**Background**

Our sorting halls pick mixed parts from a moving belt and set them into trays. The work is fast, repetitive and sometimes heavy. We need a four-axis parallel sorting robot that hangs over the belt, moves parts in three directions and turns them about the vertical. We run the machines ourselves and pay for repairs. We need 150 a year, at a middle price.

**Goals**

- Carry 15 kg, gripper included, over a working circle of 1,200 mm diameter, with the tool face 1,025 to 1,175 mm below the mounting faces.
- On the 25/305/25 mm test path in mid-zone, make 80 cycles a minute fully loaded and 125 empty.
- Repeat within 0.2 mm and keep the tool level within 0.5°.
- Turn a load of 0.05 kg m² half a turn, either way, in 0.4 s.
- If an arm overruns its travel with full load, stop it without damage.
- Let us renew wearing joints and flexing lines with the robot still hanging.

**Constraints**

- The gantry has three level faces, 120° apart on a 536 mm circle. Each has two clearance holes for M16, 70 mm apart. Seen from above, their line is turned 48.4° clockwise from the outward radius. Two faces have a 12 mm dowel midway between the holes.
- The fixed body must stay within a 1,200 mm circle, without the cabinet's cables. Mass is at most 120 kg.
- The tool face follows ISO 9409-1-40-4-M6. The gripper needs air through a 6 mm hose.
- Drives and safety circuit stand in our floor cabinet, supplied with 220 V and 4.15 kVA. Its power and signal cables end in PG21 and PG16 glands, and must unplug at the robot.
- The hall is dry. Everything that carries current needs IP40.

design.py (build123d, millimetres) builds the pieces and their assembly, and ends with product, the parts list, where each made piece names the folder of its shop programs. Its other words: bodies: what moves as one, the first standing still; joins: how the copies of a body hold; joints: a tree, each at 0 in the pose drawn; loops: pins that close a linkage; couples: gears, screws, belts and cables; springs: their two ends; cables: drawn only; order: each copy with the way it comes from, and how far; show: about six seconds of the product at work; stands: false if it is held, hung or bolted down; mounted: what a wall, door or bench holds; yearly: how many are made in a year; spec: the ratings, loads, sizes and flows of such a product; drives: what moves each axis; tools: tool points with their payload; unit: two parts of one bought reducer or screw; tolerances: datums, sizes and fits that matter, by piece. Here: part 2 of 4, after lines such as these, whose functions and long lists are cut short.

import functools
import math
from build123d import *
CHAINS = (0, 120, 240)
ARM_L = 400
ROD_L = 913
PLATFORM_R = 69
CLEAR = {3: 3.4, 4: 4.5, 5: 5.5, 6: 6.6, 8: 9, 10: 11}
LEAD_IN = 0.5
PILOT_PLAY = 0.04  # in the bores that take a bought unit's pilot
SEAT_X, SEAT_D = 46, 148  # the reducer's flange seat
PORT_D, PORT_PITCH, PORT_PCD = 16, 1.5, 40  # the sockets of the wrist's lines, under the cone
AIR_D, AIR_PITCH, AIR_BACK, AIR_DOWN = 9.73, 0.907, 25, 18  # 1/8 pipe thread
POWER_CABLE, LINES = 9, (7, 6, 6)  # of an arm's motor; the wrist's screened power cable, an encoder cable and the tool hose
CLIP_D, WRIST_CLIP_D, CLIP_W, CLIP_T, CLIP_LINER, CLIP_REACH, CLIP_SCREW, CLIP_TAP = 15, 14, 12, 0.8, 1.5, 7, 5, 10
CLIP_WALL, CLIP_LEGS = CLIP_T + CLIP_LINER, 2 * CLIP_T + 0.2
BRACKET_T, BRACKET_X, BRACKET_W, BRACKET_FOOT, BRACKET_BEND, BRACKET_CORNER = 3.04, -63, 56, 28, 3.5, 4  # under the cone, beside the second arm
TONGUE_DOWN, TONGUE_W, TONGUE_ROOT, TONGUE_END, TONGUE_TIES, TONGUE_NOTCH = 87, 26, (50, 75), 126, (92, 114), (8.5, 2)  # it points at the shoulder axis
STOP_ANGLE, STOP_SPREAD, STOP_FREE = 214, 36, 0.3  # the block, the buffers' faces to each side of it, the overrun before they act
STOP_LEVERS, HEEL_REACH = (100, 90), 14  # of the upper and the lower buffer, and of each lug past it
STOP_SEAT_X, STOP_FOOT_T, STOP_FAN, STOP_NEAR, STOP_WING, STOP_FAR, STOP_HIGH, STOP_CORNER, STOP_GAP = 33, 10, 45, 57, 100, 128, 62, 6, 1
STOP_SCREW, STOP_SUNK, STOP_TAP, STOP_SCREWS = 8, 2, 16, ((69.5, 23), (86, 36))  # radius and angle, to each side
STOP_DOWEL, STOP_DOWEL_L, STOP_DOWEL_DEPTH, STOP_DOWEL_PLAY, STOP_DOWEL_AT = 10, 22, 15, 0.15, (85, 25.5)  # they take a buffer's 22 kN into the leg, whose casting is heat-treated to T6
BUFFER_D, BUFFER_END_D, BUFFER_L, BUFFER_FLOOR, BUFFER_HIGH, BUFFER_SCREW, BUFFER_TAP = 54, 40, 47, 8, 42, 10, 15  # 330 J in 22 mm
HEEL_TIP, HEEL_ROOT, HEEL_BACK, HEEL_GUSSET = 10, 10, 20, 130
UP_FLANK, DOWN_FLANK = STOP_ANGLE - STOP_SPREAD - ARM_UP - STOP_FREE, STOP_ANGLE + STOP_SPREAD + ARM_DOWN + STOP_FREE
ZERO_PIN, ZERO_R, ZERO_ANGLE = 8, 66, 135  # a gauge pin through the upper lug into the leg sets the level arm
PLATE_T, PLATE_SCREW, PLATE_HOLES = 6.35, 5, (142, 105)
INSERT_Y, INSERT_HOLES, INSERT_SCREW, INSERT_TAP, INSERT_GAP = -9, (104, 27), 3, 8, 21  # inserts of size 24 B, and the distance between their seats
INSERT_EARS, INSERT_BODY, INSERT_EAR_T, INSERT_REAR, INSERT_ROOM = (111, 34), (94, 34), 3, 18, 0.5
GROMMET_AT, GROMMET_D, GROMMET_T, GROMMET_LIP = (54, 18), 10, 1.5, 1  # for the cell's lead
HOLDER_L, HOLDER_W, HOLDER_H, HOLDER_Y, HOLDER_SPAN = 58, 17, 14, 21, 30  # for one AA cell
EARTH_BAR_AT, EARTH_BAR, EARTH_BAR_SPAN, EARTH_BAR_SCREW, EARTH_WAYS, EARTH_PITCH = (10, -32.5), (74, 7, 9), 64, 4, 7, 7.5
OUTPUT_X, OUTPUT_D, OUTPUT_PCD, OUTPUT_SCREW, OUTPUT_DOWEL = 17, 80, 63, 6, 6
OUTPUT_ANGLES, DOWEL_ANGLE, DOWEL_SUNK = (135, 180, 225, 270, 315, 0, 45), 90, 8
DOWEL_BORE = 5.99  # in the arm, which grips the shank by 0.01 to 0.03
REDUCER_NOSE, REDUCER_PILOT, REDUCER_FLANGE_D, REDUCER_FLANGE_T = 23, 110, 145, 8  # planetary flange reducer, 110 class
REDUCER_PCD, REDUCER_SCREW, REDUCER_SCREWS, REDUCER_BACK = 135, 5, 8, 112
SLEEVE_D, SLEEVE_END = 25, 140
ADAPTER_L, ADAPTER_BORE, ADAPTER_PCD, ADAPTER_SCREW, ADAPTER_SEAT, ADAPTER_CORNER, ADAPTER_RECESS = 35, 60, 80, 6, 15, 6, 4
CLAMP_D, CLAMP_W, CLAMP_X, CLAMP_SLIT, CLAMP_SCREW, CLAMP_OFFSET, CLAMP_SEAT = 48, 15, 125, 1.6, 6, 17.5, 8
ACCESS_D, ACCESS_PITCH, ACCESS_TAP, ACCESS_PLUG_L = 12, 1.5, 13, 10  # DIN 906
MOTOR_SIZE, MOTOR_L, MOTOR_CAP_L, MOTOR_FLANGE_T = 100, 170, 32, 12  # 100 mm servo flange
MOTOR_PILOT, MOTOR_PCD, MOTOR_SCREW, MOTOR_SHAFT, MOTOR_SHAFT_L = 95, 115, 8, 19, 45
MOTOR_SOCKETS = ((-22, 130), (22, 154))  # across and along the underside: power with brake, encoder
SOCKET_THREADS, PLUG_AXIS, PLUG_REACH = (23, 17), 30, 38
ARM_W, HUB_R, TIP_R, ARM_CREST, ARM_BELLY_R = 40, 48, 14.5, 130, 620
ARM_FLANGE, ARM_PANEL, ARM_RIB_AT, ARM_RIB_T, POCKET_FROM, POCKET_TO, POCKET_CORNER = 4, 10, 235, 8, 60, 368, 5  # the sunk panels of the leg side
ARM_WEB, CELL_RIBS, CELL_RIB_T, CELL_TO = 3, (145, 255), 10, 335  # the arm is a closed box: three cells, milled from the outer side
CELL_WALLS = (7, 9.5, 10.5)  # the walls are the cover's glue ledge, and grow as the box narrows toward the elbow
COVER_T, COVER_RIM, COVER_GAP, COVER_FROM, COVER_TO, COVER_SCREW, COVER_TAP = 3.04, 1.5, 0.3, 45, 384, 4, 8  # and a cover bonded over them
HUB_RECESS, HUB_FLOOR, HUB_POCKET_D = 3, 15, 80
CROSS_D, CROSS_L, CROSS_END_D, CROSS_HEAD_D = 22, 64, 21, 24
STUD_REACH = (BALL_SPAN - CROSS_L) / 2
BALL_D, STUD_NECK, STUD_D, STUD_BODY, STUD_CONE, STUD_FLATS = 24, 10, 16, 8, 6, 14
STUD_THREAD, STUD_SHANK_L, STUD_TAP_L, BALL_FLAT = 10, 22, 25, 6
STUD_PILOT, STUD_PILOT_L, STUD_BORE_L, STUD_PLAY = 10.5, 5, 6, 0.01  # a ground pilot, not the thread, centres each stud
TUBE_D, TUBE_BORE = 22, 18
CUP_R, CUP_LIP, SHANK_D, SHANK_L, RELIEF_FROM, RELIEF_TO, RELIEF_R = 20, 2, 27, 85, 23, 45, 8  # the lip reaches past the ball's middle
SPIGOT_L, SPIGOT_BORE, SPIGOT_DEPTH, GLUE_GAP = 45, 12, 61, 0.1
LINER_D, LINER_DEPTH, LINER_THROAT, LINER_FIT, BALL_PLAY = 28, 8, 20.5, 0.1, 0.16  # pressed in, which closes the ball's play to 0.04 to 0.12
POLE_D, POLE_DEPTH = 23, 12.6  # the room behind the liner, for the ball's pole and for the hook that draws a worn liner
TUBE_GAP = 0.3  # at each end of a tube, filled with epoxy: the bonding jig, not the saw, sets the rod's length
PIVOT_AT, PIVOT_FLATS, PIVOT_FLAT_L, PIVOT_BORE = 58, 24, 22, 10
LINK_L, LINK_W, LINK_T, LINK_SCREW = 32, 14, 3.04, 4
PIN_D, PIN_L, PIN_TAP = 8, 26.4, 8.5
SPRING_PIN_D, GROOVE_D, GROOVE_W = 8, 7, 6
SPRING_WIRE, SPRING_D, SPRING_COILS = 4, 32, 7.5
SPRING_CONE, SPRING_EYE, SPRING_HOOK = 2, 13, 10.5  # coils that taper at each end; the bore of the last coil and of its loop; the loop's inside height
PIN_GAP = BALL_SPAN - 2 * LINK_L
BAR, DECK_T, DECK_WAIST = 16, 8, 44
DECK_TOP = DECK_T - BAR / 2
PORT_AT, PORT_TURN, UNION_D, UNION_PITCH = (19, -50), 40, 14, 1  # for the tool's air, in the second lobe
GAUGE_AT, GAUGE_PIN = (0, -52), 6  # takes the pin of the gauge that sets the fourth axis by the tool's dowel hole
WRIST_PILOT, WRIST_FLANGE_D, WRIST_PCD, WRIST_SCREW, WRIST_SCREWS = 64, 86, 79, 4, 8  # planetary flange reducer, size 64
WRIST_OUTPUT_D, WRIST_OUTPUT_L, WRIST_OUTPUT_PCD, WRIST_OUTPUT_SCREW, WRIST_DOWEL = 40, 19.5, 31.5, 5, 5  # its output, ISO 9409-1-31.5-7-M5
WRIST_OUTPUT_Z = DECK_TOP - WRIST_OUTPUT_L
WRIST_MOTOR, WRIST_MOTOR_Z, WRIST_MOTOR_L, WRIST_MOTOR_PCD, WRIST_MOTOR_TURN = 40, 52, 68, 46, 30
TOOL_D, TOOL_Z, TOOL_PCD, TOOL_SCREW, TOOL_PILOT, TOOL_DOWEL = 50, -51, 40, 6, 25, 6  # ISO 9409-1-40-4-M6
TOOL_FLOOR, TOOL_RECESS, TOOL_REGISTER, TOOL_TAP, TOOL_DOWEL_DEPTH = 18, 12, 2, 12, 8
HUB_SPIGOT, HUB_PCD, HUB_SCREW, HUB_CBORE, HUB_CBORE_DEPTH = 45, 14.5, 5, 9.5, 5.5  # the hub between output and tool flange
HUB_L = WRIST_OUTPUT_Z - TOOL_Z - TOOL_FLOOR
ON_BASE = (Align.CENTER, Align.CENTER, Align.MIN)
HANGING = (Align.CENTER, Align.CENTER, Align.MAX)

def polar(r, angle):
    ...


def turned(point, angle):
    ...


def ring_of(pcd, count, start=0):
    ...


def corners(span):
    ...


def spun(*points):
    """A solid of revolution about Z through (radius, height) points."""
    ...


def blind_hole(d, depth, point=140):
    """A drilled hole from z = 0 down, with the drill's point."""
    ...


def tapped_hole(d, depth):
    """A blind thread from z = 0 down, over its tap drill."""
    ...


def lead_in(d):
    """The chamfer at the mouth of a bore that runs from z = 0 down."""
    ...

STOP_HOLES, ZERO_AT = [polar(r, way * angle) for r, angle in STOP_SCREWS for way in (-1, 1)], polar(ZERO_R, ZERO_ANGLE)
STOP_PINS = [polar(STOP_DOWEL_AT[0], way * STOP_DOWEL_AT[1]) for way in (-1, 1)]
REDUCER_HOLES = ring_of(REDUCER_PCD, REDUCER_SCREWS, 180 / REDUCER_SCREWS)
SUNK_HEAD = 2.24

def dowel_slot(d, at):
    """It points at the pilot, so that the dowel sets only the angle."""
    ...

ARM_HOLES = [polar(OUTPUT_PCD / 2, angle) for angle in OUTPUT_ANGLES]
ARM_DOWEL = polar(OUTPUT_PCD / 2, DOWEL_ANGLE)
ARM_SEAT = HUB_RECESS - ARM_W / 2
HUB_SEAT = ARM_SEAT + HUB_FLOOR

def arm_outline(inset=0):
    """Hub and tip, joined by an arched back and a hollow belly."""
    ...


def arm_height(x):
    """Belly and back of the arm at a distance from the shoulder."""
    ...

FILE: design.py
def lugged_outline():
    """The arm with its two stop lugs, whose flanks point at the shoulder axis."""
    plain, (upper, lower) = arm_outline(), (lever + HEEL_REACH for lever in STOP_LEVERS)
    tips = [polar(upper, UP_FLANK), turned((upper, -HEEL_TIP), UP_FLANK), polar(lower, DOWN_FLANK)]
    with BuildSketch(mode=Mode.PRIVATE) as lugs:
        Polygon((0, 0), (HEEL_BACK, HUB_R), tips[1], tips[0], align=None)
        Polygon((0, 0), tips[2], (HEEL_GUSSET, 0), align=None)
    with BuildSketch(mode=Mode.PRIVATE) as outline:
        add([plain, lugs.sketch])
        old = [*tips, *((v.X, v.Y) for v in plain.vertices())]
        fillet([v for v in outline.vertices() if all(math.dist((v.X, v.Y), at) > 0.01 for at in old)], HEEL_ROOT)
        fillet([v for v in outline.vertices() if any(math.dist((v.X, v.Y), at) < 0.01 for at in tips)], 3)
    return outline.sketch


def arm_pockets():
    inner = arm_outline(ARM_FLANGE)
    with BuildSketch(mode=Mode.PRIVATE) as pockets:
        add(inner)
        Rectangle(2 * POCKET_TO, 4 * HUB_R, mode=Mode.INTERSECT)
        Circle(POCKET_FROM, mode=Mode.SUBTRACT)
        with Locations((ARM_RIB_AT, 0)):
            Rectangle(ARM_RIB_T, 4 * HUB_R, mode=Mode.SUBTRACT)
        fillet([v for v in pockets.vertices() if abs(v.X - ARM_CREST) > 1], POCKET_CORNER)
    return pockets.sketch


COVER_HOLES = [(x, sum(arm_height(x)) / 2) for x in ((COVER_FROM + POCKET_FROM) / 2, *CELL_RIBS, (POCKET_TO + COVER_TO) / 2)]
COVER_Z, CELL_FLOOR = ARM_W / 2 - COVER_T, ARM_PANEL + ARM_WEB - ARM_W / 2


def arm_between(inset, start, end):
    """The arm's outline, inset and cut off square at both ends."""
    inner = arm_outline(inset)
    with BuildSketch(mode=Mode.PRIVATE) as room:
        add(inner)
        with Locations(((start + end) / 2, 0)):
            Rectangle(end - start, 4 * HUB_R, mode=Mode.INTERSECT)
        fillet([v for v in room.vertices() if abs(v.X - ARM_CREST) > 1], POCKET_CORNER)
    return room.sketch


def arm_cells():
    starts, ends = (POCKET_FROM, *(x + CELL_RIB_T / 2 for x in CELL_RIBS)), (*(x - CELL_RIB_T / 2 for x in CELL_RIBS), CELL_TO)
    rooms = [arm_between(wall, start, end) for wall, start, end in zip(CELL_WALLS, starts, ends)]
    with BuildSketch(mode=Mode.PRIVATE) as cells:
        add(rooms)
    return cells.sketch


def cover_outline(gap=0):
    return arm_between(COVER_RIM + gap, COVER_FROM + gap, COVER_TO - gap)


def make_arm_cover():
    outline = cover_outline(COVER_GAP)
    with BuildPart() as cover:
        extrude(outline, amount=COVER_T, dir=(0, 0, 1))
        with Locations(Plane.XY.offset(COVER_T)), Locations(*COVER_HOLES):
            CounterSinkHole(CLEAR[COVER_SCREW] / 2, SUNK_HEAD * COVER_SCREW / 2, counter_sink_angle=90)
    return cover.part


def make_upper_arm():
    outline, pockets = lugged_outline(), arm_pockets()
    cells, rebate = arm_cells(), cover_outline()
    with BuildPart() as arm:
        extrude(outline, amount=ARM_W / 2, both=True)
        extrude(Pos(0, 0, -ARM_W / 2) * pockets, amount=ARM_PANEL, dir=(0, 0, 1), mode=Mode.SUBTRACT)
        extrude(Pos(0, 0, COVER_Z) * rebate, amount=COVER_T, dir=(0, 0, 1), mode=Mode.SUBTRACT)
        extrude(Pos(0, 0, CELL_FLOOR) * cells, amount=ARM_W, dir=(0, 0, 1), mode=Mode.SUBTRACT)
        with Locations(Plane.XY.offset(COVER_Z)), Locations(*COVER_HOLES):
            add(tapped_hole(COVER_SCREW, COVER_TAP), mode=Mode.SUBTRACT)
        with Locations(ZERO_AT):
            Hole(ZERO_PIN / 2)
        with Locations((0, 0, HUB_SEAT)):
            Cylinder(HUB_POCKET_D / 2, ARM_W, align=ON_BASE, mode=Mode.SUBTRACT)
        with Locations(Plane((0, 0, -ARM_W / 2), z_dir=(0, 0, -1))):
            Cylinder((OUTPUT_D + PILOT_PLAY) / 2, HUB_RECESS, align=HANGING, mode=Mode.SUBTRACT)
            add(lead_in(OUTPUT_D + PILOT_PLAY), mode=Mode.SUBTRACT)
        with Locations(*ARM_HOLES):
            Hole(CLEAR[OUTPUT_SCREW] / 2)
        with Locations((*ARM_DOWEL, ARM_SEAT)):  # the dowel is pressed down to this floor
            Cylinder(DOWEL_BORE / 2, DOWEL_SUNK, align=ON_BASE, mode=Mode.SUBTRACT)
        with Locations((ARM_L, 0, ARM_W / 2)):
            Hole(CROSS_D / 2)
            add(lead_in(CROSS_D), mode=Mode.SUBTRACT)
    return arm.part


CROSS_FIT = 0.05  # pressed in up to its head


def stud_seat():
    """The bore for a stud's pilot, from z = 0 down, and its thread."""
    return tapped_hole(STUD_THREAD, STUD_TAP_L) + spun((0, 0), (0, -STUD_BORE_L), (STUD_PILOT / 2, -STUD_BORE_L), (STUD_PILOT / 2, 0)) + lead_in(STUD_PILOT)


def make_elbow_crosspiece():
    seat, end = (CROSS_D + CROSS_FIT) / 2, CROSS_END_D / 2
    with BuildPart() as cross:
        add(spun((0, -CROSS_L / 2), (end, -CROSS_L / 2), (seat, -ARM_W / 2), (seat, ARM_W / 2), (CROSS_HEAD_D / 2, ARM_W / 2), (end, CROSS_L / 2), (0, CROSS_L / 2)))
        with Locations(*(Plane((0, 0, way * CROSS_L / 2), z_dir=(0, 0, way)) for way in (-1, 1))):
            add(stud_seat(), mode=Mode.SUBTRACT)
    return cross.part


STUD_RELIEF, STUD_ROOT = (8, 3), 0.5  # between pilot and thread, across and wide; the radius under the shoulder
NECK_Z, CROWN_Z = STUD_REACH - math.sqrt(BALL_D**2 - STUD_NECK**2) / 2, STUD_REACH + math.sqrt(BALL_D**2 - BALL_FLAT**2) / 2


def make_ball_stud():
    """Its shoulder lies on z = 0, the thread points down. Hardened and tempered to 48 HRC throughout; ball, shoulder and pilot are ground in one chucking."""
    (relief, wide), middle = STUD_RELIEF, -STUD_PILOT_L - STUD_RELIEF[1] / 2
    run_out, run_in = ((d / 2, middle + way * math.sqrt(wide**2 - (relief + wide - d) ** 2) / 2) for d, way in ((STUD_THREAD, -1), (STUD_PILOT - STUD_PLAY, 1)))
    with BuildPart() as stud:
        with BuildSketch(Plane.XZ) as section:
            with BuildLine():
                Polyline((BALL_FLAT / 2, CROWN_Z), (0, CROWN_Z), (0, -STUD_SHANK_L), (STUD_THREAD / 2 - 1, -STUD_SHANK_L), (STUD_THREAD / 2, 1 - STUD_SHANK_L), run_out)
                ThreePointArc(run_out, (relief / 2, middle), run_in)
                Polyline(run_in, (run_in[0], 0), (STUD_D / 2, 0), (STUD_D / 2, STUD_BODY), (STUD_NECK / 2, STUD_BODY + STUD_CONE), (STUD_NECK / 2, NECK_Z))
                ThreePointArc((STUD_NECK / 2, NECK_Z), (BALL_D / 2, STUD_REACH), (BALL_FLAT / 2, CROWN_Z))
            make_face()
            fillet(section.vertices().sort_by_distance((run_in[0], 0))[0], STUD_ROOT)
        revolve(axis=Axis.Z)
        with Locations(*((0, way * (STUD_FLATS / 2 + 1), 0) for way in (-1, 1))):
            Box(STUD_D, 2, STUD_BODY + STUD_CONE, align=ON_BASE, mode=Mode.SUBTRACT)
    return stud.part


# ======== Rods: the ball's middle at the origin, the rod along z, the cup open toward +x ========

FLAT_RUN_OUT = 6


def relief_outline():
    """What is cut from the inner side of a socket, so that the rod can lean."""
    slope, beyond = (SHANK_D / 2 - CUP_LIP) / (RELIEF_TO - RELIEF_FROM), CUP_R + 1
    with BuildSketch(Plane.XZ, mode=Mode.PRIVATE) as relief:
        Polygon((CUP_LIP, -beyond), (beyond, -beyond), (beyond, RELIEF_FROM + (beyond - CUP_LIP) / slope), (CUP_LIP, RELIEF_FROM), align=None)
        fillet([v for v in relief.vertices() if v.X < CUP_R and v.Y > 0], RELIEF_R)
    return relief.sketch


def make_socket():
    shoulder, spigot, end = math.sqrt(CUP_R**2 - SHANK_D**2 / 4), (TUBE_BORE - 2 * GLUE_GAP) / 2, SHANK_L + SPIGOT_L
    with BuildPart() as socket:
        with BuildSketch(Plane.XZ):
            with BuildLine():
                Polyline((SHANK_D / 2, shoulder), (SHANK_D / 2, SHANK_L), (spigot, SHANK_L), (spigot, end - 1), (spigot - 1, end), (0, end), (0, -CUP_R))
                ThreePointArc((0, -CUP_R), (CUP_R, 0), (SHANK_D / 2, shoulder))
            make_face()
        revolve(axis=Axis.Z)
        with Locations((0, 0, end)):
            add(blind_hole(SPIGOT_BORE, SPIGOT_DEPTH), mode=Mode.SUBTRACT)
        extrude(relief_outline(), amount=CUP_R + 1, both=True, mode=Mode.SUBTRACT)
        with Locations(Plane.YZ.offset(CUP_LIP)):
            Cylinder(LINER_D / 2, CUP_LIP + LINER_DEPTH, align=HANGING, mode=Mode.SUBTRACT)
            Cylinder(POLE_D / 2, CUP_LIP + POLE_DEPTH, align=HANGING, mode=Mode.SUBTRACT)
            add(lead_in(LINER_D), mode=Mode.SUBTRACT)
        with BuildSketch(Plane.YZ):
            with Locations(*((way * (PIVOT_FLATS / 2 + FLAT_RUN_OUT), PIVOT_AT) for way in (-1, 1))):
                SlotCenterToCenter(PIVOT_FLAT_L, 2 * FLAT_RUN_OUT, rotation=90)
        extrude(amount=SHANK_D / 2, both=True, mode=Mode.SUBTRACT)
        with Locations(Plane.XZ), Locations((0, PIVOT_AT)):
            Hole(PIVOT_BORE / 2)
    return socket.part


SEAT_R = (BALL_D + BALL_PLAY) / 2
THROAT_Z = -math.sqrt(SEAT_R**2 - LINER_THROAT**2 / 4)


def make_socket_liner():
    """An open ring, with its mouth toward +z. The ball bears from 58 degrees off its pole to its equator, and a band runs on past that,
    so that the rod's force, which stands 81 degrees off the pole at 3 g with full load and lean, never comes onto a rim."""
    outside, throat = (LINER_D + LINER_FIT) / 2, (LINER_THROAT / 2, THROAT_Z)
    with BuildPart() as liner:
        with BuildSketch(Plane.XZ):
            with BuildLine():
                Polyline(
                    throat, (throat[0], -LINER_DEPTH), (outside - LEAD_IN, -LINER_DEPTH), (outside, LEAD_IN - LINER_DEPTH),
                    (outside, CUP_LIP), (SEAT_R + LEAD_IN, CUP_LIP), (SEAT_R, CUP_LIP - LEAD_IN), (SEAT_R, 0),
                )
                RadiusArc((SEAT_R, 0), throat, SEAT_R)
            make_face()
        revolve(axis=Axis.Z)
    return liner.part


def make_spring_link():
    with BuildPart() as link:
        with BuildSketch():
            SlotCenterToCenter(LINK_L, LINK_W)
            with GridLocations(LINK_L, 0, 2, 1):
                Circle(CLEAR[LINK_SCREW] / 2, mode=Mode.SUBTRACT)
        extrude(amount=LINK_T)
    return link.part


PIN_CHAMFER, PIN_PLAY = 0.3, 0.03


def tapped_pin(d):
    with BuildPart() as pin:
        Cylinder(d / 2, PIN_L)
        chamfer(pin.edges().filter_by(GeomType.CIRCLE), PIN_CHAMFER)
        with Locations(*(Plane((0, 0, way * PIN_L / 2), z_dir=(0, 0, way)) for way in (-1, 1))):
            add(tapped_hole(LINK_SCREW, PIN_TAP), mode=Mode.SUBTRACT)
    return pin.part


def make_pivot_pin():
    return tapped_pin(PIN_D - PIN_PLAY)


def make_spring_pin():
    with BuildPart() as pin:
        add(tapped_pin(SPRING_PIN_D))
        Torus((GROOVE_D + GROOVE_W) / 2, GROOVE_W / 2, mode=Mode.SUBTRACT)
    return pin.part


# ======== Platform and tool flange: the origin amid the six balls ========

WRIST_HOLES = [turned(at, WRIST_MOTOR_TURN) for at in ring_of(WRIST_PCD, WRIST_SCREWS, 180 / WRIST_SCREWS)]
TOOL_HOLES, HUB_HOLES, OUTPUT_HOLES = ring_of(TOOL_PCD, 4, 45), ring_of(HUB_PCD, 4, 45), ring_of(WRIST_OUTPUT_PCD, 8, 180)[1:]
TOOL_PIN, WRIST_PIN = (TOOL_PCD / 2, 0), (-WRIST_OUTPUT_PCD / 2, 0)
PORT = turned(PORT_AT, CHAINS[1])
BAR_ENDS = [Rot(0, 0, chain) * Plane((way * CROSS_L / 2, -PLATFORM_R, 0), x_dir=(0, 1, 0), z_dir=(way, 0, 0)).location for chain in CHAINS for way in (-1, 1)]


def platform_outline():
    """Three lobes, each ending in a bar, with hollow flanks between them."""
    near, far = PLATFORM_R - BAR / 2, PLATFORM_R + BAR / 2
    with BuildSketch(mode=Mode.PRIVATE) as outline:
        with BuildLine():
            for chain in CHAINS:
                bar = [turned(p, chain) for p in ((-CROSS_L / 2, -near), (-CROSS_L / 2, -far), (CROSS_L / 2, -far), (CROSS_L / 2, -near))]
                Polyline(*bar)
                ThreePointArc(bar[-1], polar(DECK_WAIST, chain - 30), turned((-CROSS_L / 2, -near), chain + CHAINS[1]))
        make_face()
    return outline.sketch


def make_platform():
    outline, stud_hole = platform_outline(), stud_seat()
    with BuildPart() as platform:
        extrude(Pos(0, 0, DECK_TOP) * outline, amount=DECK_T, dir=(0, 0, -1))
        with PolarLocations(PLATFORM_R, len(CHAINS), -90):
            Box(BAR, CROSS_L, BAR)
        with Locations((0, 0, DECK_TOP)):
            Hole((WRIST_PILOT + PILOT_PLAY) / 2)
            add(lead_in(WRIST_PILOT + PILOT_PLAY), mode=Mode.SUBTRACT)
        with Locations(*WRIST_HOLES):
            Hole(WRIST_SCREW / 2)
        with Locations(PORT):
            Hole(UNION_D / 2)
        with Locations(GAUGE_AT):
            Hole(GAUGE_PIN / 2)
        with Locations(*BAR_ENDS):
            add(stud_hole, mode=Mode.SUBTRACT)
    return platform.part


WRIST_DOWEL_SUNK, WRIST_DOWEL_L, WRIST_DOWEL_DEPTH = 6, 24, 5  # one dowel clocks both hub and flange


def register(outside, bore, floor):
    """The end of a turned outline: a rim round a shallow bore, with its lead-in."""
    r, inner, top = outside / 2, (bore + PILOT_PLAY) / 2, floor + TOOL_REGISTER
    return (r, top - LEAD_IN), (r - LEAD_IN, top), (inner + LEAD_IN, top), (inner, top - LEAD_IN), (inner, floor), (0, floor)


def make_output_hub():
    """It takes all seven screws of the reducer's output, whose heads the tool's pattern has no room for. Its lower face lies on z = 0."""
    r, spigot, step, slot = TOOL_D / 2, HUB_SPIGOT / 2, TOOL_REGISTER + LEAD_IN, dowel_slot(WRIST_DOWEL, WRIST_PIN)
    with BuildPart() as hub:
        add(spun((0, 0), (spigot - LEAD_IN, 0), (spigot, LEAD_IN), (spigot, step), (r, step), *register(TOOL_D, WRIST_OUTPUT_D, HUB_L)))
        with Locations(*OUTPUT_HOLES):
            Hole(CLEAR[WRIST_OUTPUT_SCREW] / 2)
            Cylinder(HUB_CBORE / 2, HUB_CBORE_DEPTH, align=ON_BASE, mode=Mode.SUBTRACT)
        with Locations(*HUB_HOLES):
            Hole(HUB_SCREW / 2)
        extrude(slot, amount=HUB_L, mode=Mode.SUBTRACT)
    return hub.part


def make_tool_flange():
    """Its tool face lies on z = 0 and looks down."""
    r, pilot, slot = TOOL_D / 2, TOOL_PILOT / 2, dowel_slot(WRIST_DOWEL, WRIST_PIN)
    with BuildPart() as flange:
        add(spun((0, TOOL_RECESS), (pilot, TOOL_RECESS), (pilot, LEAD_IN), (pilot + LEAD_IN, 0), (r - LEAD_IN, 0), (r, LEAD_IN), *register(TOOL_D, HUB_SPIGOT, TOOL_FLOOR)))
        with Locations(*HUB_HOLES):
            Hole(CLEAR[HUB_SCREW] / 2)
        extrude(Pos(0, 0, TOOL_FLOOR) * slot, amount=-WRIST_DOWEL_DEPTH, mode=Mode.SUBTRACT)
        with Locations(Rot(180, 0, 0)):
            with Locations(*TOOL_HOLES):
                add(tapped_hole(TOOL_SCREW, TOOL_TAP), mode=Mode.SUBTRACT)
            with Locations(TOOL_PIN):
                add(blind_hole(TOOL_DOWEL, TOOL_DOWEL_DEPTH), mode=Mode.SUBTRACT)
    return flange.part


# ======== Made parts of the arm drive: z along the shoulder axis toward the motor, y up ========

ADAPTER_HOLES, MOTOR_HOLES = ring_of(ADAPTER_PCD, 4), ring_of(MOTOR_PCD, 4, 45)
ADAPTER_W = MOTOR_SIZE + 2
ACCESS_PLANE = Plane((CLAMP_OFFSET, -ADAPTER_W / 2, CLAMP_X + CLAMP_W / 2 - REDUCER_BACK), x_dir=(1, 0, 0), z_dir=(0, -1, 0))
MOTOR_TAP, ADAPTER_CBORE = 16, 11


def make_motor_adapter():
    with BuildPart() as adapter:
        with BuildSketch():
            RectangleRounded(ADAPTER_W, ADAPTER_W, ADAPTER_CORNER)
        extrude(amount=ADAPTER_L)
        Hole((ADAPTER_BORE + PILOT_PLAY) / 2)
        with Locations(Rot(180, 0, 0)):
            add(lead_in(ADAPTER_BORE + PILOT_PLAY), mode=Mode.SUBTRACT)
        with Locations((0, 0, ADAPTER_L)):
            Cylinder((MOTOR_PILOT + PILOT_PLAY) / 2, ADAPTER_RECESS, align=HANGING, mode=Mode.SUBTRACT)
            add(lead_in(MOTOR_PILOT + PILOT_PLAY), mode=Mode.SUBTRACT)
            with Locations(*ADAPTER_HOLES):
                CounterBoreHole(CLEAR[ADAPTER_SCREW] / 2, ADAPTER_CBORE / 2, ADAPTER_L - ADAPTER_SEAT)
            with Locations(*MOTOR_HOLES):
                add(tapped_hole(MOTOR_SCREW, MOTOR_TAP), mode=Mode.SUBTRACT)
        with Locations(ACCESS_PLANE):
            Cylinder(ACCESS_D / 2, ACCESS_TAP, align=HANGING, mode=Mode.SUBTRACT)
            Cylinder((ACCESS_D - ACCESS_PITCH) / 2, ADAPTER_W / 2, align=HANGING, mode=Mode.SUBTRACT)
    return adapter.part

CLAMP_PLAY, CLAMP_CBORE = 0.02, 11


def make_shaft_clamp():
    """A collar slit toward +x; its screw goes in from -y."""
    with BuildPart() as clamp:
        Cylinder(CLAMP_D / 2, CLAMP_W, align=ON_BASE)
        Hole((SLEEVE_D + CLAMP_PLAY) / 2)
        chamfer(clamp.edges().filter_by(GeomType.CIRCLE), LEAD_IN)
        Box(CLAMP_D, CLAMP_SLIT, 2 * CLAMP_W, align=(Align.MIN, Align.CENTER, Align.CENTER), mode=Mode.SUBTRACT)
        with Locations(Plane((CLAMP_OFFSET, 0, CLAMP_W / 2), z_dir=(0, -1, 0))):
            Cylinder(CLAMP_SCREW / 2, CLAMP_D, mode=Mode.SUBTRACT)
            Cylinder(CLEAR[CLAMP_SCREW] / 2, CLAMP_D, align=ON_BASE, mode=Mode.SUBTRACT)
            with Locations((0, 0, CLAMP_SEAT)):
                Cylinder(CLAMP_CBORE / 2, CLAMP_D, align=ON_BASE, mode=Mode.SUBTRACT)
        with Locations((CLAMP_OFFSET, -CLAMP_SEAT, CLAMP_W / 2)):
            Box(CLAMP_D, CLAMP_D, CLAMP_CBORE, align=(Align.MIN, Align.MAX, Align.CENTER), mode=Mode.SUBTRACT)
    return clamp.part


# ======== Stop block: x away from the shoulder axis, z away from the leg ========

BUFFER_SEATS = [Plane((*turned((lever, -way * BUFFER_L), way * STOP_SPREAD), BUFFER_HIGH), z_dir=(*polar(1, way * (STOP_SPREAD + 90)), 0)) for way, lever in zip((-1, 1), STOP_LEVERS)]
WEDGE_APEX, WEDGE_NOSE = BUFFER_L / math.sin(math.radians(STOP_SPREAD)), 3
WEDGE_HALF = (STOP_FAR - WEDGE_APEX) * math.tan(math.radians(STOP_SPREAD))


def stop_foot():
    """A fan round the reducer's nose, drawn out under the wedge."""
    near, wing = ([polar(r, way * STOP_FAN) for way in (-1, 1)] for r in (STOP_NEAR, STOP_WING))
    back = [(STOP_FAR, way * (WEDGE_HALF + STOP_CORNER)) for way in (-1, 1)]
    with BuildSketch(mode=Mode.PRIVATE) as foot:
        with BuildLine():
            Polyline(near[0], wing[0], *back, wing[1], near[1])
            ThreePointArc(near[1], (STOP_NEAR, 0), near[0])
        make_face()
        fillet(foot.vertices(), STOP_CORNER)
    return foot.sketch


def stop_wedge():
    """Each flank is square to the path of the lug that it stops."""
    with BuildSketch(mode=Mode.PRIVATE) as wedge:
        Polygon((WEDGE_APEX, 0), (STOP_FAR, -WEDGE_HALF), (STOP_FAR, WEDGE_HALF), align=None)
        fillet(wedge.vertices().sort_by(Axis.X)[0], WEDGE_NOSE)
        fillet(wedge.vertices().group_by(Axis.X)[-1], 1)
    return wedge.sketch


def make_stop_block():
    foot, wedge = stop_foot(), stop_wedge()
    with BuildPart() as block:
        extrude(foot, amount=STOP_FOOT_T)
        extrude(wedge, amount=STOP_HIGH)
        with Locations(Plane.XY.offset(STOP_FOOT_T)), Locations(*STOP_HOLES):
            CounterSinkHole(CLEAR[STOP_SCREW] / 2, SUNK_HEAD * STOP_SCREW / 2 + STOP_SUNK, counter_sink_angle=90)
        with Locations(*STOP_PINS):  # blind, since the screws' heads lie close
            Cylinder((STOP_DOWEL + STOP_DOWEL_PLAY) / 2, STOP_DOWEL_L - STOP_DOWEL_DEPTH + 1, align=ON_BASE, mode=Mode.SUBTRACT)
        with Locations(*BUFFER_SEATS):
            add(tapped_hole(BUFFER_SCREW, BUFFER_TAP), mode=Mode.SUBTRACT)
    return block.part




def ring(bore, outside, low, high):
    return spun((bore / 2, low), (outside / 2, low), (outside / 2, high), (bore / 2, high))


def stepped(*steps):
    """A shaft from (diameter, start, end) steps that follow one another."""
    return spun((0, steps[0][1]), *((d / 2, z) for d, start, end in steps for z in (start, end)), (0, steps[-1][2]))


def make_stop_buffer():
    """A hollow barrel that stands on z = 0, screwed down through the steel bush in its floor."""
    end, mouth = BUFFER_END_D / 2, BUFFER_END_D / 2 - 9
    with BuildPart() as buffer:
        with BuildSketch(Plane.XZ):
            with BuildLine():
                Polyline((mouth, BUFFER_FLOOR), (CLEAR[BUFFER_SCREW] / 2, BUFFER_FLOOR), (CLEAR[BUFFER_SCREW] / 2, 0), (end, 0))
                ThreePointArc((end, 0), (BUFFER_D / 2, BUFFER_L / 2), (end, BUFFER_L))
                Line((end, BUFFER_L), (mouth, BUFFER_L))
                ThreePointArc((mouth, BUFFER_L), (BUFFER_D / 2 - 10, BUFFER_L / 2), (mouth, BUFFER_FLOOR))
            make_face()
        revolve(axis=Axis.Z)
    return buffer.part


# Arm reducer, in the frame of its shoulder axis
REDUCER_SEAL, REDUCER_RACES, RACE_BORE, RACE_D, RACE_W = (24, 31), (32, 62), 75, 100, 13
RING_GEAR_D, REDUCER_BODY, CARRIER_END, INPUT_RACE = 94, 112, 78, (25, 47, 98, 110)


def make_reducer_housing():
    flange, back, (near, far) = SEAT_X + REDUCER_FLANGE_T, REDUCER_BACK, REDUCER_RACES
    with BuildPart() as housing:
        add(spun(
            (RACE_D / 2, REDUCER_NOSE), (REDUCER_PILOT / 2 - 1, REDUCER_NOSE), (REDUCER_PILOT / 2, REDUCER_NOSE + 1), (REDUCER_PILOT / 2, SEAT_X), (REDUCER_FLANGE_D / 2, SEAT_X), (REDUCER_FLANGE_D / 2, flange),
            (REDUCER_BODY / 2, flange), (REDUCER_BODY / 2, back), (ADAPTER_BORE / 2, back), (ADAPTER_BORE / 2, back + 3), (SLEEVE_D / 2 + 1, back + 3), (SLEEVE_D / 2 + 1, INPUT_RACE[3]),
            (INPUT_RACE[1] / 2, INPUT_RACE[3]), (INPUT_RACE[1] / 2, INPUT_RACE[2] - 2), (RING_GEAR_D / 2, INPUT_RACE[2] - 2), (RING_GEAR_D / 2, far + RACE_W), (RACE_D / 2, far + RACE_W),
            (RACE_D / 2, far), (RING_GEAR_D / 2, far), (RING_GEAR_D / 2, near + RACE_W), (RACE_D / 2, near + RACE_W),
        ))
        with Locations(*REDUCER_HOLES):
            Hole(CLEAR[REDUCER_SCREW] / 2)
        with Locations(Plane.XY.offset(back)), Locations(*ADAPTER_HOLES):
            Cylinder(ADAPTER_SCREW / 2, 13, align=HANGING, mode=Mode.SUBTRACT)
    return housing.part


def make_reducer_output():
    """The output flange with its planet carrier, and the planets of both stages at their pitch circles."""
    near, far = REDUCER_RACES
    with BuildPart() as output:
        add(stepped((OUTPUT_D, OUTPUT_X, near), (RACE_BORE, near, CARRIER_END)))
        chamfer(output.edges().group_by(Axis.Z)[0], LEAD_IN)
        with Locations((0, 0, near + RACE_W + 1)):
            with PolarLocations(RING_GEAR_D / 3.2, 3):
                Cylinder(RING_GEAR_D * 3 / 16 - 0.5, far - near - RACE_W - 2, align=ON_BASE)
        with Locations((0, 0, CARRIER_END)):
            with PolarLocations(RING_GEAR_D / 3.4, 3):
                Cylinder(RING_GEAR_D * 0.2, 15, align=ON_BASE)
        with Locations((0, 0, OUTPUT_X)):
            Cylinder(20, 8, align=ON_BASE, mode=Mode.SUBTRACT)
            with Locations(*ARM_HOLES):
                Cylinder(OUTPUT_SCREW / 2, 13.5, align=ON_BASE, mode=Mode.SUBTRACT)
            with Locations(ARM_DOWEL):
                Cylinder(OUTPUT_DOWEL / 2, DOWEL_SUNK, align=ON_BASE, mode=Mode.SUBTRACT)
    return output.part


def make_reducer_input():
    """The sun pinion, and the slotted sleeve that takes the motor's shaft."""
    with BuildPart() as sleeve:
        add(stepped((17, CARRIER_END + 1, INPUT_RACE[2] - 3), (SLEEVE_D + 4, INPUT_RACE[2] - 3, INPUT_RACE[2]), (SLEEVE_D, INPUT_RACE[2], SLEEVE_END)))
        with Locations((0, 0, SLEEVE_END)):
            Cylinder(MOTOR_SHAFT / 2, MOTOR_SHAFT_L - 5, align=HANGING, mode=Mode.SUBTRACT)
            Box(SLEEVE_D + 1, CLAMP_SLIT, CLAMP_W + 8, align=HANGING, mode=Mode.SUBTRACT)
    return sleeve.part


def make_reducer_output_bearing():
    return ring(RACE_BORE + 0.06, RACE_D, 0, RACE_W)


def make_reducer_input_bearing():
    return ring(INPUT_RACE[0] + 0.06, *INPUT_RACE[1:])


def make_reducer_lip_seal():
    (low, high), lip, case = REDUCER_SEAL, OUTPUT_D / 2, RACE_D / 2
    return spun((lip + 1, low), (case, low), (case, high), (case - 2, high), (case - 2, low + 2), (lip + 3, low + 2), (lip + 2, high - 1), (lip, high - 2))


# Arm servo: its flange face lies on z = 0, the shaft points to -z
STATOR, ROTOR_D, MOTOR_RACES = (47.4, 92, 26, 106), 46, ((20, 47, 2, 16), (15, 35, 116, 127))
BRAKE, ENCODER = (15.4, 87, 130, 166), (10.4, 48, MOTOR_L + 2, MOTOR_L + 22)
MOTOR_CAP_D, SOCKET_H = 84, 16


def socket_plane(at):
    return Plane((at[0], -MOTOR_SIZE / 2, at[1]), x_dir=(0, 0, -1), z_dir=(0, -1, 0))


def make_servo_housing():
    (_, front, _, front_end), (_, rear, rear_start, rear_end) = MOTOR_RACES
    with BuildPart() as housing:
        with BuildSketch():
            RectangleRounded(MOTOR_SIZE, MOTOR_SIZE, ADAPTER_CORNER)
        extrude(amount=MOTOR_L)
        with BuildSketch(Plane.XY.offset(MOTOR_FLANGE_T)):
            with PolarLocations(MOTOR_PCD / 2 + 8, 4, 45):
                RectangleRounded(32, 36, 7)
        extrude(amount=MOTOR_L, mode=Mode.SUBTRACT)
        add(stepped((MOTOR_PILOT, -3, 0), (MOTOR_CAP_D, 0, MOTOR_L + MOTOR_CAP_L)))
        fillet(housing.edges().group_by(Axis.Z)[-1], 6)
        for at, d in zip(MOTOR_SOCKETS, SOCKET_THREADS):
            with Locations(socket_plane(at)):
                Box(26, 26, 3, align=ON_BASE)
                Cylinder(d / 2, SOCKET_H, align=ON_BASE)
        add(stepped(
            (MOTOR_SHAFT + 2, -3, MOTOR_RACES[0][2]), (front, MOTOR_RACES[0][2], front_end), (STATOR[1], front_end, rear_start), (rear, rear_start, rear_end), (20, rear_end, BRAKE[2]),
            (BRAKE[1], BRAKE[2], BRAKE[3] + 1), (20, BRAKE[3] + 1, ENCODER[2]), (MOTOR_CAP_D - 8, ENCODER[2], MOTOR_L + MOTOR_CAP_L - 4),
        ), mode=Mode.SUBTRACT)
        with Locations(*MOTOR_HOLES):
            Cylinder(CLEAR[MOTOR_SCREW] / 2, MOTOR_FLANGE_T, align=ON_BASE, mode=Mode.SUBTRACT)
    return housing.part


def make_servo_stator():
    bore, outside, low, high = STATOR
    return spun((bore / 2, low), (bore / 2 + 3, low), (bore / 2 + 3, low - 8), (outside / 2 - 5, low - 8), (outside / 2 - 5, low), (outside / 2, low), (outside / 2, high), (outside / 2 - 5, high), (outside / 2 - 5, high + 8), (bore / 2 + 3, high + 8), (bore / 2 + 3, high), (bore / 2, high))


def make_servo_rotor():
    front, rear = MOTOR_RACES
    return stepped((MOTOR_SHAFT, -MOTOR_SHAFT_L, front[2]), (front[0], front[2], front[3]), (25, front[3], STATOR[2]), (ROTOR_D, *STATOR[2:]), (20, STATOR[3], rear[2]), (rear[0], rear[2], BRAKE[3]), (10, BRAKE[3], ENCODER[3] - 4))


def make_servo_front_bearing():
    return ring(MOTOR_RACES[0][0] + 0.06, *MOTOR_RACES[0][1:])


def make_servo_rear_bearing():
    return ring(MOTOR_RACES[1][0] + 0.06, *MOTOR_RACES[1][1:])


def make_servo_brake():
    bore, outside, low, high = BRAKE
    return spun((bore / 2, low), (outside / 2, low), (outside / 2, low + 5), (outside / 2 - 12, low + 5), (outside / 2 - 12, low + 11), (outside / 2, low + 11), (outside / 2, high), (bore / 2, high))


def make_servo_encoder():
    bore, outside, low, high = ENCODER
    return spun((bore / 2, low), (outside / 2, low), (outside / 2, high), (0, high), (0, high - 3), (bore / 2, high - 3))


def motor_plug(d):
    """An angled, keyed plug with a coupling nut and a cable clamp; the motor's face lies on z = 0, and the cable leaves along +x."""
    with BuildPart() as plug:
        add(stepped((d + 5, 6, SOCKET_H + 3), (d + 1, SOCKET_H + 3, PLUG_AXIS + 10)))
        fillet(plug.edges().group_by(Axis.Z)[-1], 4)
        with Locations(Plane((0, 0, PLUG_AXIS), z_dir=(1, 0, 0))):
            Cylinder(d / 2 - 2, PLUG_REACH, align=ON_BASE)
        Cylinder(d / 2, SOCKET_H, align=ON_BASE, mode=Mode.SUBTRACT)
    return plug.part


def make_power_plug():
    return motor_plug(SOCKET_THREADS[0])


def make_encoder_plug():
    return motor_plug(SOCKET_THREADS[1])


# Wrist reducer and servo, in the platform's frame, turned so that the servo's leads face +x
WRIST_FLANGE_T, WRIST_PILOT_L, WRIST_NOSE_D, WRIST_BODY, WRIST_NECK_Z, WRIST_SHAFT, WRIST_SHAFT_L, WRIST_SPIGOT = 4, 7, 55, 58, 26, 8, 22, 30
WRIST_MOTOR_HOLES, WRIST_MOTOR_TAP, WRIST_OUTPUT_TAP = ring_of(WRIST_MOTOR_PCD, 2, 45), 10, 8
WRIST_RACE_D, WRIST_RACE_Z, WRIST_SUN, WRIST_PINION = 48, WRIST_OUTPUT_Z + 9, WRIST_MOTOR_Z - WRIST_SHAFT_L - 5, 8
WRIST_CLAMP_D, WRIST_CLAMP_Z, WRIST_CLAMP_W, WRIST_CLAMP_SCREW, WRIST_CLAMP_OFFSET, WRIST_CLAMP_SEAT = 27, 39, 12, 4, 8, 4
WRIST_ACCESS_D, WRIST_ACCESS_PITCH, WRIST_PLUG_L = 8, 1, 8
WRIST_NECK = WRIST_MOTOR + 2
WRIST_CLAMP = Plane((WRIST_CLAMP_OFFSET, -WRIST_CLAMP_SEAT, WRIST_CLAMP_Z), x_dir=(1, 0, 0), z_dir=(0, -1, 0))
WRIST_ACCESS = WRIST_CLAMP.offset(WRIST_NECK / 2 - WRIST_CLAMP_SEAT)


def make_wrist_reducer_housing():
    """Its neck has a plugged hole for the key that tightens the input clamp."""
    pilot, flange = DECK_TOP - WRIST_PILOT_L, DECK_TOP + WRIST_FLANGE_T
    with BuildPart() as housing:
        with BuildSketch(Plane.XY.offset(WRIST_NECK_Z)):
            RectangleRounded(WRIST_NECK, WRIST_NECK, 4)
        extrude(amount=WRIST_MOTOR_Z - WRIST_NECK_Z)
        add(stepped((WRIST_NOSE_D, WRIST_OUTPUT_Z + 3, pilot), (WRIST_PILOT, pilot, DECK_TOP), (WRIST_FLANGE_D, DECK_TOP, flange), (WRIST_BODY, flange, WRIST_NECK_Z)))
        add(stepped((WRIST_OUTPUT_D + 0.06, WRIST_OUTPUT_Z, WRIST_RACE_Z), (WRIST_RACE_D + 0.06, WRIST_RACE_Z, WRIST_SUN - 3), (20.06, WRIST_SUN - 3, WRIST_CLAMP_Z - WRIST_CLAMP_W / 2 - 1), (WRIST_SPIGOT + 0.02, WRIST_CLAMP_Z - WRIST_CLAMP_W / 2 - 1, WRIST_MOTOR_Z)), mode=Mode.SUBTRACT)
        with Locations(*(turned(at, -WRIST_MOTOR_TURN) for at in WRIST_HOLES)):
            Hole(CLEAR[WRIST_SCREW] / 2)
        with Locations(Plane.XY.offset(WRIST_MOTOR_Z)), Locations(*WRIST_MOTOR_HOLES):
            Cylinder(2, WRIST_MOTOR_TAP, align=HANGING, mode=Mode.SUBTRACT)
        with Locations(WRIST_ACCESS):
            Cylinder(WRIST_ACCESS_D / 2, WRIST_NECK / 2, align=HANGING, mode=Mode.SUBTRACT)
    return housing.part


def make_wrist_reducer_output():
    with BuildPart() as output:
        add(stepped((WRIST_OUTPUT_D, WRIST_OUTPUT_Z, WRIST_RACE_Z + 0.03), (WRIST_RACE_D, WRIST_RACE_Z + 0.03, WRIST_SUN - 3.03)))
        with Locations((0, 0, WRIST_SUN - 3)):
            Cylinder(WRIST_PINION / 2 + 0.5, WRIST_PINION + 0.5, align=HANGING, mode=Mode.SUBTRACT)
        with Locations((0, 0, WRIST_OUTPUT_Z)):
            Cylinder(10, 4, align=ON_BASE, mode=Mode.SUBTRACT)
            with Locations(*OUTPUT_HOLES):
                Cylinder(WRIST_OUTPUT_SCREW / 2, WRIST_OUTPUT_TAP + 1, align=ON_BASE, mode=Mode.SUBTRACT)
            with Locations(WRIST_PIN):
                Cylinder(WRIST_DOWEL / 2, WRIST_DOWEL_SUNK, align=ON_BASE, mode=Mode.SUBTRACT)
    return output.part


def make_wrist_reducer_input():
    """The sun pinion and its hub, which is slit toward +x and drawn onto the motor's shaft by one screw."""
    low, high = (WRIST_CLAMP_Z + way * WRIST_CLAMP_W / 2 for way in (-1, 1))
    with BuildPart() as sleeve:
        add(stepped((WRIST_PINION, WRIST_SUN - 3 - WRIST_PINION, WRIST_SUN), (20, WRIST_SUN, low), (WRIST_CLAMP_D, low, high)))
        with Locations((0, 0, WRIST_MOTOR_Z)):
            Cylinder(WRIST_SHAFT / 2, WRIST_SHAFT_L + 1, align=HANGING, mode=Mode.SUBTRACT)
            Box(WRIST_CLAMP_D, 1, WRIST_SHAFT_L, align=(Align.MIN, Align.CENTER, Align.MAX), mode=Mode.SUBTRACT)
        with Locations(WRIST_CLAMP):
            Cylinder(WRIST_ACCESS_D / 2, WRIST_CLAMP_D, align=ON_BASE, mode=Mode.SUBTRACT)
            Cylinder(CLEAR[WRIST_CLAMP_SCREW] / 2, WRIST_CLAMP_SEAT, align=HANGING, mode=Mode.SUBTRACT)
            Cylinder(WRIST_CLAMP_SCREW / 2, WRIST_CLAMP_D, align=HANGING, mode=Mode.SUBTRACT)
    return sleeve.part


WRIST_SOCKETS, WRIST_PLUG = ((5.5, 20), (-5.5, 46)), (10, 10, 16)
WRIST_LINES = [(WRIST_MOTOR / 2 + d / 2 + 0.15, across) for d, (across, _) in zip(LINES, WRIST_SOCKETS)] + [(0, WRIST_MOTOR / 2 + LINES[2] / 2 + 0.15)]  # the hose lies on the next face
WRIST_TIE_Z = WRIST_MOTOR_L - 6


def make_wrist_servo_housing():
    with BuildPart() as housing:
        with BuildSketch():
            RectangleRounded(WRIST_MOTOR, WRIST_MOTOR, 3)
        extrude(amount=WRIST_MOTOR_L)
        with BuildSketch(Plane.XY.offset(5)):
            with PolarLocations(WRIST_MOTOR_PCD / 2 + 4, 4, 45):
                RectangleRounded(16, 16, 3.8)
        extrude(amount=WRIST_MOTOR_L, mode=Mode.SUBTRACT)
        chamfer(housing.edges().group_by(Axis.Z)[-1], 0.6)
        with Locations((0, 0, WRIST_MOTOR_L - 22)):  # the seam of the encoder cap
            add(ring(WRIST_MOTOR - 1, 2 * WRIST_MOTOR, 0, 0.6), mode=Mode.SUBTRACT)
        Cylinder(WRIST_SPIGOT / 2, 2.5, align=HANGING)
        with Locations(*((WRIST_MOTOR / 2, *at) for at in WRIST_SOCKETS)):
            Box(*WRIST_PLUG, align=(Align.MIN, Align.CENTER, Align.CENTER))
        add(stepped((WRIST_SHAFT + 0.06, -3, 8), (20, 8, 46), (6.06, 46, 61)), mode=Mode.SUBTRACT)
        with Locations(*WRIST_MOTOR_HOLES):
            Cylinder(CLEAR[4] / 2, 5, align=ON_BASE, mode=Mode.SUBTRACT)
    return housing.part


def make_wrist_servo_rotor():
    return stepped((WRIST_SHAFT, -WRIST_SHAFT_L, 8.03), (19.4, 8.03, 45.97), (6, 45.97, 60))


# Rods, cables and fittings
TUBE_L = round(ROD_L - 2 * (SHANK_L + TUBE_GAP), 1)
BUNDLE = [polar((TUBE_D + d) / 2 + 0.15, angle) for d, angle in zip(LINES, (-28, 0, 26))]


def make_rod_tube():
    return ring(TUBE_BORE, TUBE_D, 0, TUBE_L)


def make_pivot_bush():
    return spun((PIN_D / 2 + 0.01, -6.5), (PIVOT_BORE / 2 - 0.3, -6.5), (PIVOT_BORE / 2, -6), (PIVOT_BORE / 2, 0), (7.5, 0), (7.5, 1), (PIN_D / 2 + 0.01, 1))


COIL_R, EYE_R = (SPRING_D - SPRING_WIRE) / 2, (SPRING_EYE + SPRING_WIRE) / 2
EYE_AT = (PIN_GAP + GROOVE_D - SPRING_EYE) / 2


def make_extension_spring():
    """Both ends are coned down to the size of their loops, so that the pull bends
    each loop on a short lever. The loops are closed, and cannot leave their pins."""
    reach, last = EYE_AT + SPRING_EYE / 2 - SPRING_HOOK - SPRING_WIRE / 2, int(SPRING_COILS)
    coils = [(reach * (2 * k / last - 1), EYE_R + (COIL_R - EYE_R) * min(k, last - k, SPRING_CONE) / SPRING_CONE) for k in range(last + 1)]
    with BuildPart() as spring:
        with BuildSketch():
            with Locations(*coils):
                Circle(SPRING_WIRE / 2)
            Polygon(*((x, r - SPRING_WIRE / 4) for x, r in coils), *((x, r + SPRING_WIRE / 4) for x, r in coils[::-1]), align=None)
        revolve(axis=Axis.X)
        with PolarLocations(EYE_AT, 2):
            Torus(EYE_R, SPRING_WIRE / 2)
    return spring.part


TIE_W, TIE_T = 7.6, 1.5


def cable_tie(core, lines):
    """A strap drawn tight round a section and the lines that lie on its +x side."""
    with BuildPart() as tie:
        with BuildSketch(mode=Mode.PRIVATE) as held:
            add(core)
            for at, d in zip(lines, LINES):
                with Locations(at):
                    Circle(d / 2)
        with BuildSketch(mode=Mode.PRIVATE) as loop:
            make_hull(held.edges())
        with BuildSketch():
            add(offset(loop.sketch, TIE_T, mode=Mode.PRIVATE))
            with Locations((lines[1][0] + LINES[1] / 2 + 2 * TIE_T, lines[1][1])):
                Rectangle(6.5, 9)
            add(loop.sketch, mode=Mode.SUBTRACT)
        extrude(amount=TIE_W / 2, both=True)
    return tie.part


def make_rod_tie():
    return cable_tie(Circle(TUBE_D / 2), BUNDLE)


def make_wrist_tie():
    """It takes the pull of the last loop off the servo's plugs and the union's collet."""
    return cable_tie(RectangleRounded(WRIST_MOTOR, WRIST_MOTOR, 3), WRIST_LINES)


ARM_TIES, ARM_LINES = (165, 290), (6.7, 0, -6.2)


def on_cover(x, k):
    """Where one of the wrist's lines lies on the arm's outer side."""
    return x, sum(arm_height(x)) / 2 + ARM_LINES[k], (ARM_W + LINES[k]) / 2 + 0.15


def arm_tie(x):
    """Its x points away from the leg, its y is the arm's."""
    low, high = (pick(arm_height(x + way * TIE_W / 2)[k] for way in (-1, 1)) for k, pick in enumerate((min, max)))
    return cable_tie(Pos(0, (low + high) / 2) * Rectangle(ARM_W, high - low), [on_cover(x, k)[:0:-1] for k in range(3)])


def make_shoulder_tie():
    return arm_tie(ARM_TIES[0])


def make_elbow_tie():
    return arm_tie(ARM_TIES[1])


ON_TONGUE = [((BRACKET_T + d) / 2 + 0.15, beside) for d, beside in zip(LINES, ARM_LINES)]


def make_bracket_tie():
    return cable_tie(Rectangle(BRACKET_T, TONGUE_W - 2 * TONGUE_NOTCH[1]), ON_TONGUE)


CLIP_BEND, CLIP_HOLE, CLIP_WIDE = 1.5, 5.3, 14.4


def p_clip_band(d):
    """Its lower leg lies on z = 0, and the cables run along y."""
    r, b = d / 2 + CLIP_LINER + CLIP_T / 2, CLIP_BEND + CLIP_T / 2  # to the middle of the band: the loop, the upper leg's bend
    zl, zu, end = r + CLIP_T / 2, CLIP_LEGS - CLIP_T / 2, d / 2 + CLIP_REACH + CLIP_W / 2
    fall = math.asin((zl - zu - b) / (r + b))
    xb, deg = (r + b) * math.cos(fall), math.degrees(fall)
    with BuildPart() as band:
        with BuildLine(Plane.XZ) as path:
            Line((end, CLIP_T / 2), (0, CLIP_T / 2))
            CenterArc((0, zl), r, -90, -270 - deg)
            CenterArc((xb, zu + b), b, 180 - deg, 90 + deg)
            Line((xb, zu), (end, zu))
        with BuildSketch(Plane(origin=(end, 0, CLIP_T / 2), x_dir=(0, 1, 0), z_dir=(-1, 0, 0))):
            Rectangle(CLIP_W, CLIP_T)
        sweep(path=path.line)
        with Locations((d / 2 + CLIP_REACH, 0)):
            Cylinder(CLIP_HOLE / 2, 10, mode=Mode.SUBTRACT)
        fillet(band.edges().filter_by(Axis.Z).group_by(Axis.X)[-1], 0.4 * CLIP_W)
    return band.part


def p_clip_liner(d, run, arc):
    """A rubber channel that grips the band's edges: straight along the lower leg, then round the loop."""
    with BuildPart() as liner:
        with BuildSketch(Plane.YZ) as channel:
            with Locations((0, (CLIP_WALL - 0.8) / 2)):
                Rectangle(CLIP_WIDE, CLIP_WALL + 0.8)
            with Locations((0, CLIP_T / 2)):
                Rectangle(CLIP_W + 0.1, CLIP_T + 0.1, mode=Mode.SUBTRACT)
            with Locations((0, -0.5)):
                Rectangle(CLIP_W - 4, 1.2, mode=Mode.SUBTRACT)
        extrude(amount=run)
        revolve(channel.sketch, axis=Axis((0, 0, d / 2 + CLIP_WALL), (0, 1, 0)), revolution_arc=arc)
        split(bisect_by=Plane.XY)  # the screw presses the lips flat on the rib
    return liner.part


def make_harness_clip():
    return p_clip_band(CLIP_D)


def make_harness_clip_liner():
    return p_clip_liner(CLIP_D, run=6.74, arc=293)


def make_wrist_harness_clip():
    return p_clip_band(WRIST_CLIP_D)


def make_wrist_harness_clip_liner():
    return p_clip_liner(WRIST_CLIP_D, run=6.48, arc=292)


M12_D, M12_FLANGE, M12_REACH, M12_THREAD_L, M12_PLUG_L = 12, 13, 8, 10, 50


def make_wrist_socket():
    """An M12 panel socket; its flange seats on z = 0, and the plug comes from +z."""
    with BuildPart() as socket:
        with BuildSketch():
            RegularPolygon(9.5, 6, major_radius=False)
        extrude(amount=4)
        add(stepped((PORT_D, -M12_THREAD_L, 0), (15, 0, M12_FLANGE)))
        add(ring(8.4, M12_D, M12_FLANGE - M12_REACH - 1, M12_FLANGE), mode=Mode.SUBTRACT)
    return socket.part


def make_wrist_plug():
    """Its ring seats on z = 0, and the cable leaves along +z."""
    with BuildPart() as plug:
        add(stepped((M12_D, -M12_REACH, 0), (20, 0, 14), (18, 14, M12_PLUG_L - M12_REACH - 8), (13, M12_PLUG_L - M12_REACH - 8, M12_PLUG_L - M12_REACH)))
        Cylinder(4.35, M12_REACH, align=HANGING, mode=Mode.SUBTRACT)
    return plug.part


def make_air_fitting():
    with BuildPart() as fitting:
        with BuildSketch():
            RegularPolygon(6.5, 6, major_radius=False)
        extrude(amount=5)
        add(stepped((AIR_D, -6, 0), (11.8, 0, 16.5), (8.5, 16.5, 19)))
        add(stepped((4.5, -6, 2), (LINES[2] + 0.1, 2, 19)), mode=Mode.SUBTRACT)
    return fitting.part


UNION_L, UNION_BODY, UNION_AXIS, UNION_REACH = 14, 12.8, 14, 21


def make_bulkhead_union():
    """An elbow that stays under the sweep of the spring unit. It takes the arm's hose from +x and the gripper's from below."""
    with BuildPart() as union:
        with BuildSketch():
            RegularPolygon(8.5, 6, major_radius=False)
        extrude(amount=5)
        add(stepped((8.5, -UNION_L - 2.5, -UNION_L), (UNION_D, -UNION_L, 0), (UNION_BODY, 0, UNION_AXIS + UNION_BODY / 2)))
        fillet(union.edges().group_by(Axis.Z)[-1], 2)
        with Locations(Plane.YZ), Locations((0, UNION_AXIS)):
            add(stepped((11.8, 0, UNION_REACH - 2.5), (8.5, UNION_REACH - 2.5, UNION_REACH)))
            add(stepped((4, 0, 4), (LINES[2] + 0.1, 4, UNION_REACH)), mode=Mode.SUBTRACT)
        add(stepped((LINES[2] + 0.1, -UNION_L - 2.5, -1), (4.5, -1, UNION_AXIS + 2.5)), mode=Mode.SUBTRACT)
    return union.part


def make_lead_grommet():
    hole, lip = GROMMET_D / 2, GROMMET_D / 2 + GROMMET_LIP
    return spun((hole - 2, -GROMMET_T), (lip, -GROMMET_T), (lip, 0), (hole, 0), (hole, PLATE_T), (lip, PLATE_T), (lip, PLATE_T + GROMMET_T), (hole - 2, PLATE_T + GROMMET_T))


# The inserts hold six modules: one for each motor (three phases and a brake pair), one for the earth, and one for the encoders' twenty lines
MODULES = [(k - 2.5) * 14.7 for k in range(6)]
CONTACTS = (
    [((x - 2.5, y), 4, 9) for x in MODULES[:4] for y in (-9, 0, 9)] + [((x + 3.5, y), 1.6, 8) for x in MODULES[:4] for y in (-4.5, 4.5)]
    + [((MODULES[5] + 2.4 * (i - 1.5), 4.5 * (j - 2)), 1, 7) for i in range(4) for j in range(5)] + [((MODULES[4], y), 4, 11) for y in (-6, 6)]
)  # place, diameter, length; the two longest are the frame's earth, which makes first and breaks last
SHROUD_T, SHROUD_FLOOR, SHROUD_H, NOSE_PLAY = 1.5, 5, 17, 0.3


def insert_body(front):
    """A frame with its ears on z = 0 and its wiring side toward -z."""
    with BuildPart(mode=Mode.PRIVATE) as body:
        with BuildSketch():
            RectangleRounded(*INSERT_EARS, 2)
            with Locations(*corners(INSERT_HOLES)):
                Circle(CLEAR[INSERT_SCREW] / 2, mode=Mode.SUBTRACT)
        extrude(amount=INSERT_EAR_T)
        with BuildSketch(Plane.XY.offset(-INSERT_REAR)):
            RectangleRounded(*INSERT_BODY, 2)
        extrude(amount=INSERT_REAR + front)
    return body.part


def make_pin_insert():
    with BuildPart() as insert:
        add(insert_body(SHROUD_H))
        with BuildSketch(Plane.XY.offset(SHROUD_FLOOR)):
            RectangleRounded(*(side - 2 * SHROUD_T for side in INSERT_BODY), 1)
        extrude(amount=SHROUD_H, mode=Mode.SUBTRACT)
        for at, d, length in CONTACTS:
            with Locations((*at, SHROUD_FLOOR)):
                Cylinder(d / 2, length, align=ON_BASE)
    return insert.part


def make_socket_insert():
    """It is turned over about x to face the pins."""
    nose = INSERT_GAP - SHROUD_FLOOR - 1
    with BuildPart() as insert:
        add(insert_body(INSERT_EAR_T))
        with BuildSketch():
            RectangleRounded(*(side - 2 * (SHROUD_T + NOSE_PLAY) for side in INSERT_BODY), 1)
        extrude(amount=nose)
        chamfer(insert.edges().group_by(Axis.Z)[-1], LEAD_IN)
        for (x, y), d, length in CONTACTS:
            with Locations((x, -y, nose)):
                Cylinder(d / 2 + 0.1, length, align=HANGING, mode=Mode.SUBTRACT)
    return insert.part


EARTH_SLOTS = [(k - (EARTH_WAYS - 1) / 2) * EARTH_PITCH for k in range(EARTH_WAYS)]


def make_earth_bar():
    """Each wire goes in from +z under a screw of its own, whose head looks to -y."""
    with BuildPart() as bar:
        Box(*EARTH_BAR, align=ON_BASE)
        with GridLocations(EARTH_BAR_SPAN, 0, 2, 1):
            Hole(CLEAR[EARTH_BAR_SCREW] / 2)
        with Locations(*((x, 0, 1) for x in EARTH_SLOTS)):
            Cylinder(2.2, EARTH_BAR[2], align=ON_BASE, mode=Mode.SUBTRACT)
        with Locations(*(Plane((x, -EARTH_BAR[1] / 2, EARTH_BAR[2] / 2), z_dir=(0, -1, 0)) for x in EARTH_SLOTS)):
            Cylinder(2.5, 3, align=ON_BASE)
    return bar.part


CELL_D, CELL_L, HOLDER_FLOOR = 14.3, 50.3, 3.5


def make_cell_holder():
    with BuildPart() as holder:
        Box(HOLDER_L, HOLDER_W, HOLDER_H, align=ON_BASE)
        with Locations(Plane((0, 0, HOLDER_FLOOR + CELL_D / 2), z_dir=(1, 0, 0))):
            Cylinder(CELL_D / 2, CELL_L, mode=Mode.SUBTRACT)
        with GridLocations(HOLDER_SPAN, 0, 2, 1):
            Hole(CLEAR[3] / 2)
            with Locations((0, 0, 1.5)):
                Cylinder(3.2, HOLDER_H, align=ON_BASE, mode=Mode.SUBTRACT)
    return holder.part


def make_backup_cell():
    return stepped((CELL_D, 0, CELL_L - 1.2), (5.1, CELL_L - 1.2, CELL_L))


STANDOFF_AF, STANDOFF_STUD, STANDOFF_UNDERCUT = 5.5, 6, 0.75
